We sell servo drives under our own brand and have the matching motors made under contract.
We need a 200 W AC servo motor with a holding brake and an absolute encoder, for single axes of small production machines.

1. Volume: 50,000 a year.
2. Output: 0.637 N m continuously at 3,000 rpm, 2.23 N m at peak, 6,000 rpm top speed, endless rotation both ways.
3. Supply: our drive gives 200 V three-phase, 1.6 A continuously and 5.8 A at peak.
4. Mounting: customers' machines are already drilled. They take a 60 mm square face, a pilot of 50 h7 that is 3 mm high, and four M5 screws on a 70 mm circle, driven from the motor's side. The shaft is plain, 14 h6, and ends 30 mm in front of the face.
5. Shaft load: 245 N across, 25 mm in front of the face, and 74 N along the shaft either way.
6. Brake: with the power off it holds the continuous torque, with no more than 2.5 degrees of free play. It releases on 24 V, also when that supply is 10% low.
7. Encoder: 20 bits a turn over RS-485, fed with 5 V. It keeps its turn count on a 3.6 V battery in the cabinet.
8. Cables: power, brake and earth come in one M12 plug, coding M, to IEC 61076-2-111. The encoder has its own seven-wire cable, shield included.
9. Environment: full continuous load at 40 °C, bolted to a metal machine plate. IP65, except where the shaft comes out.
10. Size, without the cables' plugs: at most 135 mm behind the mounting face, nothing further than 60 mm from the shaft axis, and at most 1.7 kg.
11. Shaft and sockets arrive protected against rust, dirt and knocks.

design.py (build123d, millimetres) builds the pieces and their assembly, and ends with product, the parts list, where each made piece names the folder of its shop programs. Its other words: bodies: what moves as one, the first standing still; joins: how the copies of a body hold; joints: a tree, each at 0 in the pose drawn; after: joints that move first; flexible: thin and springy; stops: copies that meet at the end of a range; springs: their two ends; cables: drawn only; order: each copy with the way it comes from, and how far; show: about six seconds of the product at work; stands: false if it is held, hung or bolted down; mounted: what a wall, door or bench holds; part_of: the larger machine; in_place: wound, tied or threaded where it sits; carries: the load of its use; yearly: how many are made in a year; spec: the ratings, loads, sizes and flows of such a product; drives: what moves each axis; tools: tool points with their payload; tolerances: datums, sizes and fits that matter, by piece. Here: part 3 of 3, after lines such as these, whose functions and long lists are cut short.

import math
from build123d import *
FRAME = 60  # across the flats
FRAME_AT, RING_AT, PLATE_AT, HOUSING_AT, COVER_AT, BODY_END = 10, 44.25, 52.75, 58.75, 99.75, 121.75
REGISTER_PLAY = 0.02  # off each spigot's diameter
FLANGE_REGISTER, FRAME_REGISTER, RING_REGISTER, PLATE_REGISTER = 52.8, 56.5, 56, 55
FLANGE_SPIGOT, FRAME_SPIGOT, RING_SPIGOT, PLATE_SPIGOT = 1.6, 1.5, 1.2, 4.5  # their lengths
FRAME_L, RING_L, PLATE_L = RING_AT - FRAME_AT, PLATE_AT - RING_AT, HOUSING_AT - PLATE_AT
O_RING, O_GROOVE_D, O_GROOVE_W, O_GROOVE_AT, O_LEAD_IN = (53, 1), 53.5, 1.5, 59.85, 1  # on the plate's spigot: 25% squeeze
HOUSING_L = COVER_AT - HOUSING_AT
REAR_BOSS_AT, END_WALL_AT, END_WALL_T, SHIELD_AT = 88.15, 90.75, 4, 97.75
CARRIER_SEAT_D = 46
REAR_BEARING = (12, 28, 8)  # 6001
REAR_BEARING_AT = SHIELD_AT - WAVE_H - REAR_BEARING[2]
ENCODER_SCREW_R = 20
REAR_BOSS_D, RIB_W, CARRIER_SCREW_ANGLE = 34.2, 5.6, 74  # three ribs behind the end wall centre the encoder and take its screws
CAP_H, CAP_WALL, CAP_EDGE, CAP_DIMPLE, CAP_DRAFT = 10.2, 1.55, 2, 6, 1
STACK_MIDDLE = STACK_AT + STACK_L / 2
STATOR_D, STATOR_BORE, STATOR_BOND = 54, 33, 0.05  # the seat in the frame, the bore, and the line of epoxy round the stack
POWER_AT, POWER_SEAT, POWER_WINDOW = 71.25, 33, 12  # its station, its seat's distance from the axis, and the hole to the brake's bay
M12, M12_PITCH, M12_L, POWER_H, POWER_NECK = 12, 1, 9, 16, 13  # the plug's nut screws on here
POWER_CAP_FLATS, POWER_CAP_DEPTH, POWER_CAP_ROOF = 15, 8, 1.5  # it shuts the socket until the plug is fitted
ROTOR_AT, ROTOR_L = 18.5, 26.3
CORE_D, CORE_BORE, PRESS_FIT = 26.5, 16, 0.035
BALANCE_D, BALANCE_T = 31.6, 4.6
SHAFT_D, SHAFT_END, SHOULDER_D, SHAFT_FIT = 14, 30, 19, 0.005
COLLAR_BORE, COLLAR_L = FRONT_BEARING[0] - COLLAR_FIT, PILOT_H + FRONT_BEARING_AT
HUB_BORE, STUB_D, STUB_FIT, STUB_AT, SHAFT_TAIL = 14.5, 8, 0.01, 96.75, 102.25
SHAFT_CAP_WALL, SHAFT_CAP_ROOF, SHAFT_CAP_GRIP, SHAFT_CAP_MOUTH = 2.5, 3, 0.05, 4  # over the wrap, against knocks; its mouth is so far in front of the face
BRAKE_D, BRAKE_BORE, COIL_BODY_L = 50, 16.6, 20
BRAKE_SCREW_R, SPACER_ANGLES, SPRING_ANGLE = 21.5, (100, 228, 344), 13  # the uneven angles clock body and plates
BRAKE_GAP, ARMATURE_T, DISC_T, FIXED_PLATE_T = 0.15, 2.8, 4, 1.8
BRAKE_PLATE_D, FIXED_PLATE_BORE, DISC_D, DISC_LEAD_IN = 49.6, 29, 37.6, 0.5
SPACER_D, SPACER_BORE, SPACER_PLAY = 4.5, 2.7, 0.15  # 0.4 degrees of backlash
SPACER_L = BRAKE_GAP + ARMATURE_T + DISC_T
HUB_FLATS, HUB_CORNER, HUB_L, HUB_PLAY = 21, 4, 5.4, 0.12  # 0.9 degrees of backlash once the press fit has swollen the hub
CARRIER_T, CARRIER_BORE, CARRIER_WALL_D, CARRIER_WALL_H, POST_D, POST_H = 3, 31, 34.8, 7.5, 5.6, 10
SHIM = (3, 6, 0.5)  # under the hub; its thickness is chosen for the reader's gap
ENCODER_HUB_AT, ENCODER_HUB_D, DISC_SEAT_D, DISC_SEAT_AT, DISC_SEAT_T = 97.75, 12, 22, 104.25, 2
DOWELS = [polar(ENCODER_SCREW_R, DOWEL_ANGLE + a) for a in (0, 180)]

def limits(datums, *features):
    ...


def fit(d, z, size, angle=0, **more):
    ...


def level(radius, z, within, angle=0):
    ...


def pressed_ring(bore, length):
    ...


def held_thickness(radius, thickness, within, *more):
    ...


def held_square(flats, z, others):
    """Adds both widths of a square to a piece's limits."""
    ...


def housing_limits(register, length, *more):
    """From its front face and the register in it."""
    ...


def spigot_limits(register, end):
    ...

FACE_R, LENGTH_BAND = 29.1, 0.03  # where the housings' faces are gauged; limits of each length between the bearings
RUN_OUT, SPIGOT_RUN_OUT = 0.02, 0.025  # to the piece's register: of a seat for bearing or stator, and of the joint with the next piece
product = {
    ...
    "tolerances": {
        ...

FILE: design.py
        "Stator frame": housing_limits(FLANGE_REGISTER, FRAME_L, spigot_limits(FRAME_REGISTER, FRAME_L + FRAME_SPIGOT), fit(STATOR_D, STACK_MIDDLE - FRAME_AT, "H7", position=RUN_OUT)),
        "Terminal ring": housing_limits(FRAME_REGISTER, RING_L, spigot_limits(RING_REGISTER, RING_L + RING_SPIGOT)),
        "Middle plate": housing_limits(RING_REGISTER, PLATE_L, spigot_limits(PLATE_REGISTER, PLATE_L + PLATE_SPIGOT), level(BRAKE_SCREW_R, PLATE_L, LENGTH_BAND),
                                       fit(O_GROOVE_D, O_GROOVE_AT - PLATE_AT + O_GROOVE_W / 2, "js8", ra=1.6)),
        "Brake housing": housing_limits(PLATE_REGISTER, HOUSING_L, fit(REAR_BEARING[1], REAR_BEARING_AT - HOUSING_AT + 4, "H6", position=RUN_OUT, ra=0.8),
                                        fit(CARRIER_SEAT_D, HOUSING_L - 1, "H7", CARRIER_SCREW_ANGLE, position=SPIGOT_RUN_OUT), level(REAR_BOSS_D / 2 - 1, SHIELD_AT - HOUSING_AT, LENGTH_BAND)),
        "Encoder carrier": limits([[ENCODER_SCREW_R - 3, 0, 0], [(CARRIER_SEAT_D - REGISTER_PLAY) / 2, 0, 1]], fit(CARRIER_SEAT_D - REGISTER_PLAY, 1, "js7"), level(ENCODER_SCREW_R + 2, POST_H, LENGTH_BAND),
                                  *[{"at": [x, y, POST_H - 2], "size": "H7", "position": 0.05} for x, y in DOWELS]),
        "Encoder hub": limits([[STUB_D / 2 - 1, 0, SHAFT_TAIL + SHIM[2] - ENCODER_HUB_AT], [STUB_D / 2, 0, 2]], fit(STUB_D, 2, "H6"), level(DISC_SEAT_D / 2 - 1, DISC_SEAT_AT - ENCODER_HUB_AT, 0.02)),
        "Shaft collar": pressed_ring(COLLAR_BORE, COLLAR_L),
        "Balance ring": pressed_ring(CORE_BORE, BALANCE_T),
        "Rotor core": pressed_ring(CORE_BORE, ROTOR_L),
        "Brake hub": held_square(HUB_FLATS, HUB_L / 2, pressed_ring(HUB_BORE, HUB_L)),
        "Brake coil body": held_thickness(BRAKE_BORE / 2 + 2, COIL_BODY_L, 0.02),
        # these three leave the brake an air gap of 0.11 to 0.19
        "Brake spacer": held_thickness((SPACER_D + SPACER_BORE) / 4, SPACER_L, 0.01),
        "Brake armature": held_thickness(BRAKE_SCREW_R, ARMATURE_T, 0.01),
        "Friction disc": held_square(HUB_FLATS + HUB_PLAY, DISC_T / 2, held_thickness((DISC_D + HUB_FLATS) / 4, DISC_T, 0.02)),
    },
    "spec": {
        "size": [BODY_END + SHAFT_END + SHAFT_CAP_ROOF, FRAME / 2 + CAP_H + POWER_SEAT + POWER_H + POWER_CAP_ROOF, FRAME], "grams": 1500, "volts": 200, "watts": 200, "rpm": 6000, "ambient": 40,
        "mates": [["Front flange-1", "PCD 70"], ["Power socket-1", "M12x1"]],
        "loads": [{"joint": "shaft", "newton_metres": 2.23}],
    },
}
